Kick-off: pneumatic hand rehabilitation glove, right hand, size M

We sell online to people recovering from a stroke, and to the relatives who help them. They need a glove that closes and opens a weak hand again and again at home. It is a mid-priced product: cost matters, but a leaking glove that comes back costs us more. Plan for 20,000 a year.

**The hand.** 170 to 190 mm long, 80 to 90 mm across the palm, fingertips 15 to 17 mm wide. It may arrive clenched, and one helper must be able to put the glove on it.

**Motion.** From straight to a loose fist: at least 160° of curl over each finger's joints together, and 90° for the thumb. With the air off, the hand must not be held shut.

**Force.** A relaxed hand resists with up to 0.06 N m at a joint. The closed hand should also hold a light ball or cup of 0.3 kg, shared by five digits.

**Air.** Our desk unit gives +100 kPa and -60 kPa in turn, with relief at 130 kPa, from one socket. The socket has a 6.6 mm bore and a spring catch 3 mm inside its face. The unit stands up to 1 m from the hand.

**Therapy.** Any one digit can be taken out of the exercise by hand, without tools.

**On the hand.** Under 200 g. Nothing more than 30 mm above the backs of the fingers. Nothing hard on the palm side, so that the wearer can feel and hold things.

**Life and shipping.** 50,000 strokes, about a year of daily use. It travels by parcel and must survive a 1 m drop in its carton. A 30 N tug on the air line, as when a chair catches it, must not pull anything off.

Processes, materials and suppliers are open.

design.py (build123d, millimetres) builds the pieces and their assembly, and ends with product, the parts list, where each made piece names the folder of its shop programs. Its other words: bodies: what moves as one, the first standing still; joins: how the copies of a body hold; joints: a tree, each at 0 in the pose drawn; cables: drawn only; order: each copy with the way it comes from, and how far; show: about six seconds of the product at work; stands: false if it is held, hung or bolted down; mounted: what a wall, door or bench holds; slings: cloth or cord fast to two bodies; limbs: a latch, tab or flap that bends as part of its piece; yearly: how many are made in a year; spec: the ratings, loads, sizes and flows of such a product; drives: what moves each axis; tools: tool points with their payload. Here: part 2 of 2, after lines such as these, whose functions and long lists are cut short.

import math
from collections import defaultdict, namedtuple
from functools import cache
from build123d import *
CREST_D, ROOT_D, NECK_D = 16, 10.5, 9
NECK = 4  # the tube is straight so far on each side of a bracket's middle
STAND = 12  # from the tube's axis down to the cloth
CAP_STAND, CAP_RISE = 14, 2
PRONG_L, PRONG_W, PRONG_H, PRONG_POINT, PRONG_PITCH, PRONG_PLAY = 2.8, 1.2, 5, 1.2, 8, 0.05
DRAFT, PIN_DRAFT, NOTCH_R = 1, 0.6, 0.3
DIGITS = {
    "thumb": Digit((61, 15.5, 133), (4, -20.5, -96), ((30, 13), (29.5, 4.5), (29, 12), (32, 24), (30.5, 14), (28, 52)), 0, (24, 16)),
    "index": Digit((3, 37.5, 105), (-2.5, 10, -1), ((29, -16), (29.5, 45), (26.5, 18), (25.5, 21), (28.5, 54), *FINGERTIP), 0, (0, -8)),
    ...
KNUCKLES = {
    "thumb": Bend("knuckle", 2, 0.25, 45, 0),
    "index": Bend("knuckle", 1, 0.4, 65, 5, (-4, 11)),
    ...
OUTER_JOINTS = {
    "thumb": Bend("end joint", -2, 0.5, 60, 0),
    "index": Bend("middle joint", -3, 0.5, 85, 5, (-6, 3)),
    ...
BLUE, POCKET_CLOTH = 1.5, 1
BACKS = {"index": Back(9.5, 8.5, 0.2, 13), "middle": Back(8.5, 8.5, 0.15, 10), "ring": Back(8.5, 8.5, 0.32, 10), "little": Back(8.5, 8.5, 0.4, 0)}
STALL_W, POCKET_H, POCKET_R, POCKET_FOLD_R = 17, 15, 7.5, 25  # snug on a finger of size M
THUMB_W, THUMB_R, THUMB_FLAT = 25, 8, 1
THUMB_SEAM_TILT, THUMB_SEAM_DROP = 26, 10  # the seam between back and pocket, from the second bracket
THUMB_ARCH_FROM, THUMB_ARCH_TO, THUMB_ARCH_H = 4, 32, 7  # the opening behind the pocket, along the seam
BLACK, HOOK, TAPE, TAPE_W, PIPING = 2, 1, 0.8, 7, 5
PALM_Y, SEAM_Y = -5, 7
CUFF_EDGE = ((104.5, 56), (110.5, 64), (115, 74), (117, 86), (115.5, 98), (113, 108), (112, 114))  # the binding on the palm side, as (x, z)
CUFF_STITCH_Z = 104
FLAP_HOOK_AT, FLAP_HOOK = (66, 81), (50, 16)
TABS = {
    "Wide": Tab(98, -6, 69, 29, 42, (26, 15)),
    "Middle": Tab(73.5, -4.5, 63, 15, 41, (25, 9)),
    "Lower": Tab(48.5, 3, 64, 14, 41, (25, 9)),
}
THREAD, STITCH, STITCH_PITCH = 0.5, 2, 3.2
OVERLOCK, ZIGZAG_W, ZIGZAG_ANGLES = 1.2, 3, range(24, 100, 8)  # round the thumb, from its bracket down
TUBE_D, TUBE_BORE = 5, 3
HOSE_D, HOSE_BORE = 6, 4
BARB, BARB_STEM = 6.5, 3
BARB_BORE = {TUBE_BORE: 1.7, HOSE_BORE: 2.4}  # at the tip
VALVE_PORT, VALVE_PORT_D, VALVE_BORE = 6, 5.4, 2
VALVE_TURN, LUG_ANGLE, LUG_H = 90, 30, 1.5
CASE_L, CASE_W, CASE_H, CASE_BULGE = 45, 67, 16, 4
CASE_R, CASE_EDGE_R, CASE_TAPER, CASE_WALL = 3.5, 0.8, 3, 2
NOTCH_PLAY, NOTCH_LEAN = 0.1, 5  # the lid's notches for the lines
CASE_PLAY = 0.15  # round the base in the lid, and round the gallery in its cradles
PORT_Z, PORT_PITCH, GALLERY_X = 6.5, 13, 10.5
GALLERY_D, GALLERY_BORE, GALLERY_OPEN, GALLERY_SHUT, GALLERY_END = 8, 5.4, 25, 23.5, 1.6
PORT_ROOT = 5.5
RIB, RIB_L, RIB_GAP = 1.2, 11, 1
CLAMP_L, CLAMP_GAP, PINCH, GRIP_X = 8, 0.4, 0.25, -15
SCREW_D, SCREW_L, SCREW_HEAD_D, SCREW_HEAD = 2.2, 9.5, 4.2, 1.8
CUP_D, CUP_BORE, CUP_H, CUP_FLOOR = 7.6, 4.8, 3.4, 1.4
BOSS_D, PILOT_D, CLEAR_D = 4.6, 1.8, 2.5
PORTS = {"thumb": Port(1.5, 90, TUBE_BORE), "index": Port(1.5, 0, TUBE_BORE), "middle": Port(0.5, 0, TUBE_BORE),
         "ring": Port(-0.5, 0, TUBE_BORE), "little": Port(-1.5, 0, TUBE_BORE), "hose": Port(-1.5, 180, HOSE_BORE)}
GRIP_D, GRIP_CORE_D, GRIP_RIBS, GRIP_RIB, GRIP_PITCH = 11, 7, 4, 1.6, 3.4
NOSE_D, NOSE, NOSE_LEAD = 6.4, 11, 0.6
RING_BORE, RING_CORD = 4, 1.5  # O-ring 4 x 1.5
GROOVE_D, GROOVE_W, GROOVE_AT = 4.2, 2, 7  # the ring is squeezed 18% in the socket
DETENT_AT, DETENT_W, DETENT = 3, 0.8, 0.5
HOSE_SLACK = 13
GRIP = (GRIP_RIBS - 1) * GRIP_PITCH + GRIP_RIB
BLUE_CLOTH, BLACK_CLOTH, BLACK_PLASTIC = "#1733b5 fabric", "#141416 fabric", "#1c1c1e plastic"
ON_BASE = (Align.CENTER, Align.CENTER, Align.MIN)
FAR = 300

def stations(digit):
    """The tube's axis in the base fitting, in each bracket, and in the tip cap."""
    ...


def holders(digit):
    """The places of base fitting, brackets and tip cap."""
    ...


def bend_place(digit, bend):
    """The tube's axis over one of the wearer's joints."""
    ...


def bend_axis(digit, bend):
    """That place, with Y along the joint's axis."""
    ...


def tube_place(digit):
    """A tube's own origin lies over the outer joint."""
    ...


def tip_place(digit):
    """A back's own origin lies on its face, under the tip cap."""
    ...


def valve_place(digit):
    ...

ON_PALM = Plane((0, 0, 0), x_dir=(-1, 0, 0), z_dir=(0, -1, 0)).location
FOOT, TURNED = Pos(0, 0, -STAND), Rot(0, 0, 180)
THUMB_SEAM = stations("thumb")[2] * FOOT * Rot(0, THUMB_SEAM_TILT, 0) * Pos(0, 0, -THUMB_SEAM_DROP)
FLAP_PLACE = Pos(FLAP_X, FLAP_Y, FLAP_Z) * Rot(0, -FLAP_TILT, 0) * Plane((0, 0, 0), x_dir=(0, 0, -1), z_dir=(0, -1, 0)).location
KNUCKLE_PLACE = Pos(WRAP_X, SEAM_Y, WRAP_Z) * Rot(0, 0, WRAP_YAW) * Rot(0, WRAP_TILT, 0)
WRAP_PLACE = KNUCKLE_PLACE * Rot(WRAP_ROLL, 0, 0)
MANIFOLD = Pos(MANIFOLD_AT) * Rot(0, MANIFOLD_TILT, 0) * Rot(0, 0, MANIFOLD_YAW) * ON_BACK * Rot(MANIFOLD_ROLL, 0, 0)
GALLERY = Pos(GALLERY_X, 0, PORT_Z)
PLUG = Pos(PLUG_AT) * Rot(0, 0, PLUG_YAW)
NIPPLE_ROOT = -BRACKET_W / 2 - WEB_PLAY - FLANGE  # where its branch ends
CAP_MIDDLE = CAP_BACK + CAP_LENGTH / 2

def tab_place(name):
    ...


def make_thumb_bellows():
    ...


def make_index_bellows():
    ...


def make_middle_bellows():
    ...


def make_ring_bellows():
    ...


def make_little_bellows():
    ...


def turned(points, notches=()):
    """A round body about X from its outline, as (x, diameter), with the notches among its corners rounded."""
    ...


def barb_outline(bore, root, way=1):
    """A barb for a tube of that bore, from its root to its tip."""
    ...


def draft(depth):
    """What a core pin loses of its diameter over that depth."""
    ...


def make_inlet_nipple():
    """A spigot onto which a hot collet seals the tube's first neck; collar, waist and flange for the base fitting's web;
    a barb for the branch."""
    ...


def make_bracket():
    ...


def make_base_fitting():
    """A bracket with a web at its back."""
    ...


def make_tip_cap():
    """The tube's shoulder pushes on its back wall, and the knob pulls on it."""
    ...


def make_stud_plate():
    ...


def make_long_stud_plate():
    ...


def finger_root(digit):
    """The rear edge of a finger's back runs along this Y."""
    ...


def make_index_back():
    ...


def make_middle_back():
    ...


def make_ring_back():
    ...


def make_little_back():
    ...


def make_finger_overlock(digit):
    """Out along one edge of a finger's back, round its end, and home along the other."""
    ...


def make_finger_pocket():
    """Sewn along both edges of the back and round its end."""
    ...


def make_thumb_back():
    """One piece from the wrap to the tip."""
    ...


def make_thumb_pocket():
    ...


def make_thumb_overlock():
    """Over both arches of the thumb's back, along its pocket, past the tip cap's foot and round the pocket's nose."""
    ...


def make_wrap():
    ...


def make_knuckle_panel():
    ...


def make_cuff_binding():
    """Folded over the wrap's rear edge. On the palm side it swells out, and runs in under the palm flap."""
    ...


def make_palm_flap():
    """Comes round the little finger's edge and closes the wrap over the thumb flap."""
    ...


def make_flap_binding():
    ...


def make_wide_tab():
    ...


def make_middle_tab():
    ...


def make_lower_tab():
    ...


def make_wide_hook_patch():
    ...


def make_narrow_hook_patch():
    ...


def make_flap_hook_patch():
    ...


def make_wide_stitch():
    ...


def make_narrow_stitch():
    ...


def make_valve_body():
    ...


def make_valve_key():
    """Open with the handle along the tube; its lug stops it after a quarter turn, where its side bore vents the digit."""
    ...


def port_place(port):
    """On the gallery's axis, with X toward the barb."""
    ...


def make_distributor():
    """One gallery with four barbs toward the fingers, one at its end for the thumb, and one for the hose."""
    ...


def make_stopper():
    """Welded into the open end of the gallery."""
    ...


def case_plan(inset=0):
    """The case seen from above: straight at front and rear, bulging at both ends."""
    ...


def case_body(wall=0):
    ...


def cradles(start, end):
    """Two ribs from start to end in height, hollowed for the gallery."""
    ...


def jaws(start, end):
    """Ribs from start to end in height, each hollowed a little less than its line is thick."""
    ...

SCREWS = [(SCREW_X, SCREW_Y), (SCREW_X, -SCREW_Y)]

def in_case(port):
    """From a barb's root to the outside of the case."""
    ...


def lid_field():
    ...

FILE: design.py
def make_manifold_lid():
    outside, room, field, top = case_body(), case_body(CASE_WALL), lid_field(), CASE_H - CASE_WALL
    ribs = [cradles(top, PORT_Z + RIB_GAP), jaws(top, PORT_Z + CLAMP_GAP)]
    with BuildPart() as part:
        add(outside)
        add([room, field], mode=Mode.SUBTRACT)
        add(ribs)
        with Locations(*((x, y, CUP_H) for x, y in SCREWS)):
            Cone(BOSS_D / 2, BOSS_D / 2 + 0.15, top - CUP_H, align=ON_BASE)
        ceiling = part.faces().filter_by_position(Axis.Z, top - 0.01, top + 0.01).sort_by(SortBy.AREA)[-1]
        fillet([edge for root in ceiling.inner_wires() for edge in root.edges()], 2 * NOTCH_R)
        with Locations(*((x, y, CUP_H) for x, y in SCREWS)):
            depth = SCREW_L - CUP_FLOOR + 1
            Cone(PILOT_D / 2, (PILOT_D - draft(depth)) / 2, depth, align=ON_BASE, mode=Mode.SUBTRACT)
        for port in PORTS.values():
            r, wall = (port.bore + TUBE_D - TUBE_BORE) / 2 + NOTCH_PLAY, PORT_ROOT + in_case(port) - CASE_WALL / 2
            foot = r + PORT_Z * math.tan(math.radians(NOTCH_LEAN))
            with BuildSketch(Plane(GALLERY * port_place(port) * Plane.YZ.offset(wall).location)):
                Circle(r)
                Polygon((-r, 0), (-foot, -PORT_Z), (foot, -PORT_Z), (r, 0), align=None)
            extrude(amount=1.5 * CASE_WALL, both=True, mode=Mode.SUBTRACT)
    return part.part


def screw_cups():
    """The room for the screw heads."""
    with BuildPart() as part:
        with Locations(*SCREWS):
            Cone(CUP_BORE / 2 + 0.05, CUP_BORE / 2, CUP_H - CUP_FLOOR, align=ON_BASE)
    return part.part


def make_manifold_base():
    plan = case_plan(CASE_WALL + CASE_PLAY)
    ribs, cups = [cradles(CASE_WALL, PORT_Z - RIB_GAP), jaws(CASE_WALL, PORT_Z - CLAMP_GAP)], screw_cups()
    with BuildPart() as part:
        extrude(plan, CASE_WALL, dir=(0, 0, 1), taper=CASE_TAPER)
        add(ribs)
        with Locations(*SCREWS):
            Cone(CUP_D / 2, CUP_D / 2 - 0.1, CUP_H, align=ON_BASE)
        floor = part.faces().filter_by_position(Axis.Z, CASE_WALL - 0.01, CASE_WALL + 0.01).sort_by(SortBy.AREA)[-1]
        fillet([edge for root in floor.inner_wires() for edge in root.edges()], 2 * NOTCH_R)
        with Locations(*SCREWS):
            Cylinder(CLEAR_D / 2, CUP_H, align=ON_BASE, mode=Mode.SUBTRACT)
        add(cups, mode=Mode.SUBTRACT)
    return part.part


def make_screw():
    """Pan head tapping screw 2.2 x 9.5."""
    with BuildPart() as part:
        with BuildSketch(Plane.XZ):
            r, head = SCREW_D / 2, SCREW_HEAD_D / 2
            Polygon((0, -SCREW_L), (0.2, -SCREW_L), (r, SCREW_HEAD - SCREW_L), (r, 0), (head, 0),
                    (head, 1.1), (1.4, SCREW_HEAD), (0, SCREW_HEAD), align=None)
        revolve(axis=Axis.Z)
        with Locations((0, 0, SCREW_HEAD)):
            for turn in (0, 90):
                Box(SCREW_D, 0.5, 2, rotation=(0, 0, turn), mode=Mode.SUBTRACT)
    return part.part


# ================================================================ tubes, hose and plug
def tube(start, end, d=TUBE_D, bore=TUBE_BORE, straight=BARB, slack=None):
    """A tube between two barbs, each given at its root with X toward its tip."""
    a, b = Plane(start), Plane(end)
    p, q = a.origin + a.x_dir * straight, b.origin + b.x_dir * BARB
    reach = slack or (q - p).length * 0.38
    with BuildPart() as part:
        with BuildLine() as path:
            Line(a.origin, p)
            Bezier(p, p + a.x_dir * reach, q + b.x_dir * reach, q)
            Line(q, b.origin)
        with BuildSketch(Plane(a.origin, z_dir=a.x_dir)):
            Circle(d / 2)
            Circle(bore / 2, mode=Mode.SUBTRACT)
        sweep(path=path.line)
    return part.part


def barb_root(port):
    return MANIFOLD * GALLERY * port_place(port) * Pos(PORT_ROOT, 0, 0)


def make_link_tube(digit):
    """From the stopcock to the bellows."""
    return tube(valve_place(digit) * TURNED * Pos(VALVE_PORT, 0, 0), stations(digit)[0] * Pos(NIPPLE_ROOT, 0, 0) * TURNED)


def make_feed_tube(digit):
    """From the manifold to the stopcock."""
    return tube(barb_root(PORTS[digit]), valve_place(digit) * Pos(VALVE_PORT, 0, 0), straight=in_case(PORTS[digit]))


def make_hose():
    return tube(barb_root(PORTS["hose"]), PLUG * TURNED, HOSE_D, HOSE_BORE, in_case(PORTS["hose"]), HOSE_SLACK)


def plug_pin(side, past=0):
    """Half of the plug's bore, which narrows toward the middle."""
    half, d = (BARB + GRIP + NOSE) / 2, BARB_BORE[HOSE_BORE]
    return Pos(half - BARB, 0, 0) * turned([(0, 0), (0, d - draft(half)), (side * (half + past), d + draft(past)), (side * (half + past), 0)])


def make_air_plug():
    """Goes into the desk unit's socket of 6.6, whose spring drops into the first groove: the air pushes it out with 4.5 N"""
    ribs = [point for k in range(GRIP_RIBS) for x in [k * GRIP_PITCH]
            for point in ((x, GRIP_CORE_D), (x + 0.1, GRIP_D), (x + GRIP_RIB - 0.1, GRIP_D), (x + GRIP_RIB, GRIP_CORE_D))]

    def groove(at, width, d, ramp=0):
        return [(GRIP + at + side * (width / 2 + ramp * top), NOSE_D if top else d) for side, top in ((-1, 1), (-1, 0), (1, 0), (1, 1))]

    detent, gland, tip = groove(DETENT_AT, DETENT_W, NOSE_D - 2 * DETENT, DETENT), groove(GROOVE_AT, GROOVE_W, GROOVE_D), GRIP + NOSE
    outside = turned([(-BARB, 0), *barb_outline(HOSE_BORE, 0, -1)[::-1], *ribs, (GRIP, NOSE_D), *detent, *gland,
                      (tip - NOSE_LEAD, NOSE_D), (tip, NOSE_D - 2 * NOSE_LEAD), (tip, 0)],
                     [(0, HOSE_BORE), *gland[1:3], *(corner for corner in ribs[1:-1] if corner[1] == GRIP_CORE_D)])
    bore = [plug_pin(1), plug_pin(-1)]
    with BuildPart() as part:
        add(outside)
        add(bore, mode=Mode.SUBTRACT)
    return part.part


def make_o_ring():
    with BuildPart() as part:
        Torus((RING_BORE + RING_CORD) / 2, RING_CORD / 2)
    return part.part


# ================================================================ copies, bodies, joints and order
PLACES, BODIES = defaultdict(list), defaultdict(list, hand=[])
JOINS, SLINGS, SEAMS, JOINTS, LIMBS, DRIVES, TOOLS, ORDER = [], [], [], [], [], [], [], []
STRAIGHT = {}  # for each digit, the angles that open it

# On a straight finger the folds still have a pitch of 2 or more, and neighbouring brackets stand 7 or more apart.
VACUUM_KPA, LIMIT_KPA = 60, 130
RATED, PEAK = 0.075, 0.126  # N m, under what the weaker stroke gives at its end and at its start
SPEED = 35
HINGE, OUTER_HINGE = Pos(0, 0, 0.5 - STAND), Pos(0, 0, -ROOT_D / 2)
HAND_MIDDLE = Vector(50, 14, 78)  # inside the wrap


def copy(piece, place=Pos(), body="hand"):
    PLACES[piece].append(place)
    BODIES[body].append(name := f"{piece}-{len(PLACES[piece])}")
    return name


def join(how, one, *others):
    JOINS.extend([one, other, how] for other in others)


def way(place, *direction):
    return [round(v, 4) for v in (place * Pos(*direction)).position - place.position]


def point(place):
    return [round(v, 3) for v in place.position]


def put(copies, side=None, travel=40):
    return {"put": [copies] if isinstance(copies, str) else copies, **({"from": side, "travel": travel} if side else {})}


def seam(stops, d, finish):
    """A thread through places on the wrap, each with X along it."""
    SEAMS.append({"d": d, "finish": finish, "through": [["hand", point(at), way(at, 1, 0, 0)] for at in stops]})


def sew_thumb_root():
    """The black binding of the thumb's opening, and the zigzag that joins the blue cloth to the black."""
    front, down = Plane(KNUCKLE_PLACE * Pos(-PIPING / 4, 0, 0)), Rot(0, 90, 0)
    palm = [Vector(0, PALM_Y + BLACK / 2, z) for z in (CUFF_STITCH_Z, CUFF_EDGE[1][1])]
    seam([Pos((THUMB_SEAM * Pos(2 * THUMB_ARCH_FROM, THUMB_W / 2 - PIPING / 2, THUMB_ARCH_H / 2)).position) * Rot(0, 55, 0),
          *(Pos(p + Vector((front.origin - p).dot(front.x_dir), 0, 0)) * down for p in palm)], PIPING, BLACK_CLOTH)
    for side in (1, -1):
        turns = []
        for k, angle in enumerate(ZIGZAG_ANGLES):
            depth = THUMB_R * (1 - math.cos(math.radians(angle)))
            x = (-1) ** k * ZIGZAG_W / 2 - depth * math.tan(math.radians(THUMB_SEAM_TILT / 2))
            centre = stations("thumb")[2] * FOOT * Pos(x, side * (THUMB_W / 2 - THUMB_R), -THUMB_R)
            turns.append(centre * Rot(-side * angle, 0, 0) * Pos(0, 0, THUMB_R + 2 * THREAD) * Rot(0, 0, 90 * side))
        seam(turns, THREAD, BLUE_CLOTH)


def sew_finger_root(digit):
    """The zigzag over the butt seam between a finger's back and the knuckle panel"""
    edge, turns = tip_place(digit) * finger_root(digit), round(STALL_W / 2 / STITCH) - 1
    seam([edge * Pos((-1) ** k * ZIGZAG_W / 2, k * STITCH, 2 * THREAD) * Rot(0, 0, 90) for k in range(-turns, turns + 1)], THREAD, BLUE_CLOTH)


def sew_wrap():
    wrap, knuckle = copy("Wrap", WRAP_PLACE), copy("Knuckle panel", KNUCKLE_PLACE)
    flap, flap_tape, cuff_tape = copy("Palm flap", FLAP_PLACE), copy("Flap binding", FLAP_PLACE), copy("Cuff binding")
    hook = copy("Flap hook patch", Pos(FLAP_HOOK_AT[0], PALM_Y, FLAP_HOOK_AT[1]) * ON_PALM)
    # Flap and tabs hook onto the loop face under them, and peel open to let the hand in; they stay shut here
    join("sew", wrap, knuckle, flap, cuff_tape)
    join("sew", flap, knuckle, flap_tape, hook)
    sew_thumb_root()
    for digit in ("index", "middle", "ring"):
        sew_finger_root(digit)
    ORDER.extend([put(wrap), put(knuckle, [-1, 0, 0]), put(cuff_tape, [1, 0, 0]),
                  {"group": "flap", "steps": [put(flap), put(flap_tape, [0, -1, 0]), put(hook, [0, 1, 0])]}, put("@flap", [0, -1, 0])])
    for name, t in TABS.items():
        size, at = "Wide" if name == "Wide" else "Narrow", tab_place(name) * Pos(-t.hook_at, 0, 0)
        strap, thread = copy(f"{name} tab", tab_place(name)), copy(f"{size} stitch", at)
        patch = copy(f"{size} hook patch", at * Pos(0, 0, -BLUE - HOOK))
        join("sew", strap, patch, thread, knuckle)
        ORDER.extend([{"group": f"{name} tab", "steps": [put(strap), put(patch, [0, 1, 0]), {**put(thread), "in_place": "threaded"}]},
                      put(f"@{name} tab", [0, -1, 0] if name == "Wide" else [-1, 0, 0], 100)])
    return wrap, knuckle


def hang_digit(digit, bellows, first, carried):
    """A digit's two axes. The tube bends all along, and one chamber drives both; the wearer's joints share out the bend and end it."""
    knuckle, outer = KNUCKLES[digit], OUTER_JOINTS[digit]
    names = [f"{digit} {bend.name}" for bend in (knuckle, outer)]
    JOINTS.append({"name": names[0], "type": "hinge", "on": "hand", "moves": digit, "at": point(bend_place(digit, knuckle) * HINGE),
                   "axis": way(bend_axis(digit, knuckle), 0, 1, 0), "range": [-knuckle.opens, knuckle.closes], "flexes": bellows})
    LIMBS.append({"name": names[1], "of": bellows, "box": [[0, -STAND, -6 * STAND], [8 * STAND, STAND, STAND]],
                  "at": point(bend_place(digit, outer) * OUTER_HINGE), "axis": way(bend_axis(digit, outer), 0, 1, 0),
                  "range": [-outer.opens, outer.closes], "with": carried})
    DRIVES.append({"joint": names[0], "by": [first, bellows], "speed": SPEED, "rated": RATED, "peak": PEAK})
    STRAIGHT[digit] = {names[0]: -knuckle.opens, names[1]: -outer.opens}
    return names[1]


def build_digit(digit, wrap, knuckle_panel):
    """Studs the brackets to the back, closes the pocket and snaps the tube in; then the digit is sewn and studded to the wrap."""
    thumb, places = digit == "thumb", holders(digit)
    on_wrap, inner = KNUCKLES[digit].section + 1, len(places) + OUTER_JOINTS[digit].section  # so many holders lie behind each joint
    bellows, nipple = copy(f"{digit.title()} bellows", tube_place(digit), digit), copy("Inlet nipple", stations(digit)[0])
    cloth_place = THUMB_SEAM if thumb else tip_place(digit)
    back, thread = copy(f"{digit.title()} back", cloth_place), copy(f"{digit.title()} overlock", cloth_place, digit)
    pocket = copy("Thumb pocket" if thumb else "Finger pocket", cloth_place, digit)
    join("weld", bellows, nipple)
    join("sew", back, pocket, thread, wrap if thumb else knuckle_panel)
    join("sew", pocket, thread)
    studding, snapping, fixing, carried, held = [], [], [], [], []
    for k, at in enumerate(places):
        piece = "Base fitting" if k == 0 else "Tip cap" if k == len(places) - 1 else "Bracket"
        body, cloth = ("hand", wrap if thumb or k == 0 else knuckle_panel) if k < on_wrap else (digit, back)
        sole = at * (Pos(CAP_MIDDLE, 0, -CAP_STAND) if piece == "Tip cap" else FOOT) * Pos(0, 0, -BLACK if k < on_wrap else -BLUE)
        long = piece == "Base fitting" or piece == "Tip cap" and not thumb
        holder, plate = copy(piece, at, body), copy("Long stud plate" if long else "Stud plate", sole, body)
        join("glue", plate, holder, *([cloth] if piece != "Tip cap" else [pocket] if thumb else [pocket, cloth]))
        join("snap", holder, nipple if k == 0 else bellows)
        if k < on_wrap:
            snapping.append(put(holder, way(at, 0, -1, 0), 20))
            inward = Vector(way(at, 0, 0, -PRONG_H - 1))
            fixing.append({**put(plate), "path": [list(inward), list(HAND_MIDDLE - sole.position - inward), [FAR / 3, 0, 0]]})
        else:
            studding += [{**put(plate), "path": [way(at, 0, 0, -STAND), way(at, 0, 3 * STAND, 0)]}, put(holder, way(at, 0, 0, 1), 15)]
        carried += [holder, plate] if k >= inner else []
        held.append(holder)
    outer_body = hang_digit(digit, bellows, held[on_wrap - 1], carried if thumb else [*carried, pocket])
    SLINGS.extend([cloth, digit, outer_body] for cloth in ((back, thread, pocket) if thumb else (back, thread)))
    if thumb:
        closing = [put(pocket, way(THUMB_SEAM, 0, 0, -1))]
    else:
        closing = [{**put(pocket), "path": [way(places[-2], 0, 0, -3), way(places[-2], 0, 40, 0)]}]
    closing.append({**put(thread), "in_place": "threaded"})
    TOOLS.append({"on": held[-1], "at": point(tip_place(digit) * Pos(0, 0, -POCKET_H)), "payload_kg": 0.06})
    tube_group = {"group": f"{digit} tube", "steps": [put(bellows), put(nipple, way(stations(digit)[0], -1, 0, 0), 12)]}
    tube_in = put(f"@{digit} tube", way(places[-1], 0, 1, 0), 25)
    ORDER.append({"group": digit, "steps": [put(back), *studding, *closing, tube_group, tube_in, *snapping]})
    return nipple, fixing


def build_air_lines(nipples):
    gallery = MANIFOLD * GALLERY
    base, distributor, lid = copy("Manifold base", MANIFOLD), copy("Distributor", gallery), copy("Manifold lid", MANIFOLD)
    stopper = copy("Stopper", gallery * Rot(0, 0, -90) * Pos(GALLERY_OPEN, 0, 0))
    screws = [copy("Screw", MANIFOLD * Pos(x, y, CUP_H - CUP_FLOOR) * Rot(180, 0, 0)) for x, y in SCREWS]
    hose, plug = copy("Hose"), copy("Air plug", PLUG)
    ring = copy("O-ring", PLUG * Pos(GRIP + GROOVE_AT, 0, 0) * Rot(0, 90, 0))
    join("weld", distributor, stopper)
    join("press", hose, distributor, plug)  # hose and tubes are stretched over barbs
    up, down = way(MANIFOLD, 0, 0, 1), way(MANIFOLD, 0, 0, -1)
    steps = [put(distributor), put(stopper, way(gallery, 0, -1, 0)), put(hose, way(gallery, -1, 0, 0))]
    links = []
    for digit, nipple in nipples.items():
        at, name = valve_place(digit), f"{digit} valve"
        valve, key = copy("Valve body", at), copy("Valve key", at, name)
        link, feed = copy(f"{digit.title()} link tube"), copy(f"{digit.title()} feed tube")
        join("press", link, nipple, valve)
        join("press", feed, distributor, valve)
        JOINTS.append({"name": name, "type": "hinge", "on": "hand", "moves": name, "at": point(at), "axis": way(at, 0, 0, 1),
                       "range": [0, VALVE_TURN], "holds_by": [key, valve]})
        steps += [put(feed, way(barb_root(PORTS[digit]), 1, 0, 0)), put([valve, key], way(at, -1, 0, 0), 10)]
        links.append(link)
    steps += [put(base, down, 15), put(lid, up, 20), put(screws, down, 15), put(plug, way(PLUG, 1, 0, 0)), put(ring, way(PLUG, 1, 0, 0))]
    ORDER.extend([{"group": "air lines", "steps": steps}, put("@air lines", [0, 1, 0], 60)])
    # The link tubes are bent, and pushed onto both their barbs
    ORDER.extend({**put(link), "in_place": "threaded"} for link in links)


def build_glove():
    wrap, knuckle_panel = sew_wrap()
    built = {digit: build_digit(digit, wrap, knuckle_panel) for digit in DIGITS}
    ORDER.extend([*({**put(f"@{digit}"), "path": [[0, 2, 0], [-110, 0, 10]]} for digit in reversed(BACKS)), put("@thumb", [0, 0, 1], 50)])
    ORDER.extend(step for _, fixing in built.values() for step in fixing)
    build_air_lines({digit: nipple for digit, (nipple, _) in built.items()})


build_glove()


def copies(piece, shape):
    return [place * shape for place in PLACES[piece]]


if __name__ == "__main__":
    assembly = Compound(children=[
        *copies("Wrap", make_wrap()),  # Wrap
        *copies("Knuckle panel", make_knuckle_panel()),  # Knuckle panel
        *copies("Palm flap", make_palm_flap()),  # Palm flap
        *copies("Flap binding", make_flap_binding()),  # Flap binding
        *copies("Cuff binding", make_cuff_binding()),  # Cuff binding
        *copies("Flap hook patch", make_flap_hook_patch()),  # Flap hook patch
        *copies("Wide tab", make_wide_tab()),  # Wide tab
        *copies("Middle tab", make_middle_tab()),  # Middle tab
        *copies("Lower tab", make_lower_tab()),  # Lower tab
        *copies("Wide hook patch", make_wide_hook_patch()),  # Wide hook patch
        *copies("Narrow hook patch", make_narrow_hook_patch()),  # Narrow hook patch
        *copies("Wide stitch", make_wide_stitch()),  # Wide stitch
        *copies("Narrow stitch", make_narrow_stitch()),  # Narrow stitch
        *copies("Thumb back", make_thumb_back()),  # Thumb back
        *copies("Index back", make_index_back()),  # Index back
        *copies("Middle back", make_middle_back()),  # Middle back
        *copies("Ring back", make_ring_back()),  # Ring back
        *copies("Little back", make_little_back()),  # Little back
        *copies("Thumb overlock", make_thumb_overlock()),  # Thumb overlock
        *copies("Index overlock", make_finger_overlock("index")),  # Index overlock
        *copies("Middle overlock", make_finger_overlock("middle")),  # Middle overlock
        *copies("Ring overlock", make_finger_overlock("ring")),  # Ring overlock
        *copies("Little overlock", make_finger_overlock("little")),  # Little overlock
        *copies("Thumb pocket", make_thumb_pocket()),  # Thumb pocket
        *copies("Finger pocket", make_finger_pocket()),  # Finger pocket
        *copies("Thumb bellows", make_thumb_bellows()),  # Thumb bellows
        *copies("Index bellows", make_index_bellows()),  # Index bellows
        *copies("Middle bellows", make_middle_bellows()),  # Middle bellows
        *copies("Ring bellows", make_ring_bellows()),  # Ring bellows
        *copies("Little bellows", make_little_bellows()),  # Little bellows
        *copies("Inlet nipple", make_inlet_nipple()),  # Inlet nipple
        *copies("Base fitting", make_base_fitting()),  # Base fitting
        *copies("Bracket", make_bracket()),  # Bracket
        *copies("Tip cap", make_tip_cap()),  # Tip cap
        *copies("Stud plate", make_stud_plate()),  # Stud plate
        *copies("Long stud plate", make_long_stud_plate()),  # Long stud plate
        *copies("Valve body", make_valve_body()),  # Valve body
        *copies("Valve key", make_valve_key()),  # Valve key
        make_link_tube("thumb"),  # Thumb link tube-1
        make_link_tube("index"),  # Index link tube-1
        make_link_tube("middle"),  # Middle link tube-1
        make_link_tube("ring"),  # Ring link tube-1
        make_link_tube("little"),  # Little link tube-1
        make_feed_tube("thumb"),  # Thumb feed tube-1
        make_feed_tube("index"),  # Index feed tube-1
        make_feed_tube("middle"),  # Middle feed tube-1
        make_feed_tube("ring"),  # Ring feed tube-1
        make_feed_tube("little"),  # Little feed tube-1
        *copies("Manifold base", make_manifold_base()),  # Manifold base
        *copies("Manifold lid", make_manifold_lid()),  # Manifold lid
        *copies("Distributor", make_distributor()),  # Distributor
        *copies("Stopper", make_stopper()),  # Stopper
        *copies("Screw", make_screw()),  # Screw
        make_hose(),  # Hose-1
        *copies("Air plug", make_air_plug()),  # Air plug
        *copies("O-ring", make_o_ring()),  # O-ring
    ])


def made(material, finish, *names, **words):
    return {name: {"folder": name.lower().replace(" ", "_"), "material": material, "finish": finish, **words} for name in names}


def bought(what, material, finish, *names, **words):
    return {name: {"bought": what, "material": material, "finish": finish, **words} for name in names}


OPEN = {name: round(angle * (0.6 if digit == "thumb" else 0.85)) for digit, angles in STRAIGHT.items() for name, angle in angles.items()}
CLOSED = dict.fromkeys(OPEN, 0)

# The glove has no electrics. The desk unit (7.4 V pump, two 3/2 valves, pressure sensor, relief at 130 kPa) is a
# cabinet of its own, and gives +100 and -60 kPa at the air plug: plug > hose > distributor > feed tube > stopcock >
# link tube > nipple > bellows. Pulling the plug vents every digit whose stopcock is open; a shut stopcock vents its own.
product = {
    "name": "Pneumatic hand rehabilitation glove",
    "yearly": 20000,
    "pieces": {
        **made("fabric", BLACK_CLOTH, "Wrap", "Knuckle panel", "Palm flap", "Flap hook patch", "Wide hook patch", "Narrow hook patch"),
        **made("fabric", BLUE_CLOTH, "Wide tab", "Middle tab", "Lower tab", "Thumb pocket", "Finger pocket",
               *(f"{digit.title()} back" for digit in DIGITS)),
        # A soft grade of about 30 MPa: stiffer folds would take up the thrust
        **made("EVA", "#232325 plastic", *(f"{digit.title()} bellows" for digit in DIGITS), flexible=True),
        **made("ABS", BLACK_PLASTIC, "Base fitting", "Bracket", "Tip cap", "Stud plate", "Long stud plate"),
        **made("LDPE", BLACK_PLASTIC, "Inlet nipple"),
        **made("acetal (POM)", BLACK_PLASTIC, "Air plug"),
        **made("ABS", "#2a2b2e plastic", "Manifold base", "Manifold lid"),
        **made("PP", "white plastic", "Distributor", "Stopper"),
        # The tape folds round the edge, and only its outer half is drawn; the thread is drawn twice as thick
        **bought("elastic binding tape, 16 wide", "fabric", "#202022 fabric", "Flap binding", "Cuff binding"),
        **bought("polyester sewing thread, Tex 45", "fabric", "#0b1a66 fabric", "Wide stitch", "Narrow stitch"),
        **bought("polyester overlock thread, Tex 27", "fabric", "#5f86dc fabric", *(f"{digit.title()} overlock" for digit in DIGITS)),
        **bought("three-way stopcock valve, quarter turn, vents one side when shut, barbs for 3 mm bore, 3 bar", "acetal (POM)", "white plastic", "Valve body", "Valve key"),
        **bought("soft polyurethane air tube 5 x 3, cut to length", "TPU", "black rubber", *(name for name in PLACES if name.endswith(" tube")),
                 tube=TUBE_D, flexible=True),
        **bought("polyurethane air hose 6 x 4, 8 bar", "TPU", "black rubber", "Hose", tube=HOSE_D, flexible=True),
        "Screw": {"bought": "TAPPING 2.2x9.5"},
        "O-ring": {"bought": "ORING 4x1.5"},
    },
    "bodies": dict(BODIES),
    "joins": JOINS,
    "slings": SLINGS,
    "cables": SEAMS,  # binding and zigzag seams, each as one cord
    "joints": JOINTS,
    "limbs": LIMBS,
    "drives": DRIVES,
    "tools": TOOLS,
    "order": ORDER,
    "show": [
        {"move": OPEN, "seconds": 1.5},
        {"move": {"little valve": VALVE_TURN}, "seconds": 0.4},
        {"move": {name: 0 for name in OPEN if name not in STRAIGHT["little"]}, "seconds": 1.5},
        {"move": OPEN, "seconds": 1.5},
        {"move": {"little valve": 0}, "seconds": 0.4},
        {"move": CLOSED, "seconds": 1.5},
    ],
    "stands": False,
    "mounted": ["Wrap-1"],  # the wearer's hand holds it
    "spec": {
        "grams": 170,
        "loads": [{"in": "Distributor-1", "bar": LIMIT_KPA / 100}, {"in": "Middle bellows-1", "bar": LIMIT_KPA / 100},
                  {"in": "Middle bellows-1", "bar": -VACUUM_KPA / 100}],
        "flows": [{"of": "air", "bar": LIMIT_KPA / 100, "in": point(PLUG * Pos(GRIP + NOSE - 1, 0, 0)),
                   "out": point(stations(digit)[-1] * Pos(-NECK, 0, 0)),
                   "open": {f"{digit} valve": 0}, "shut": {f"{digit} valve": VALVE_TURN}, "bore": 1.5} for digit in DIGITS],
    },
}
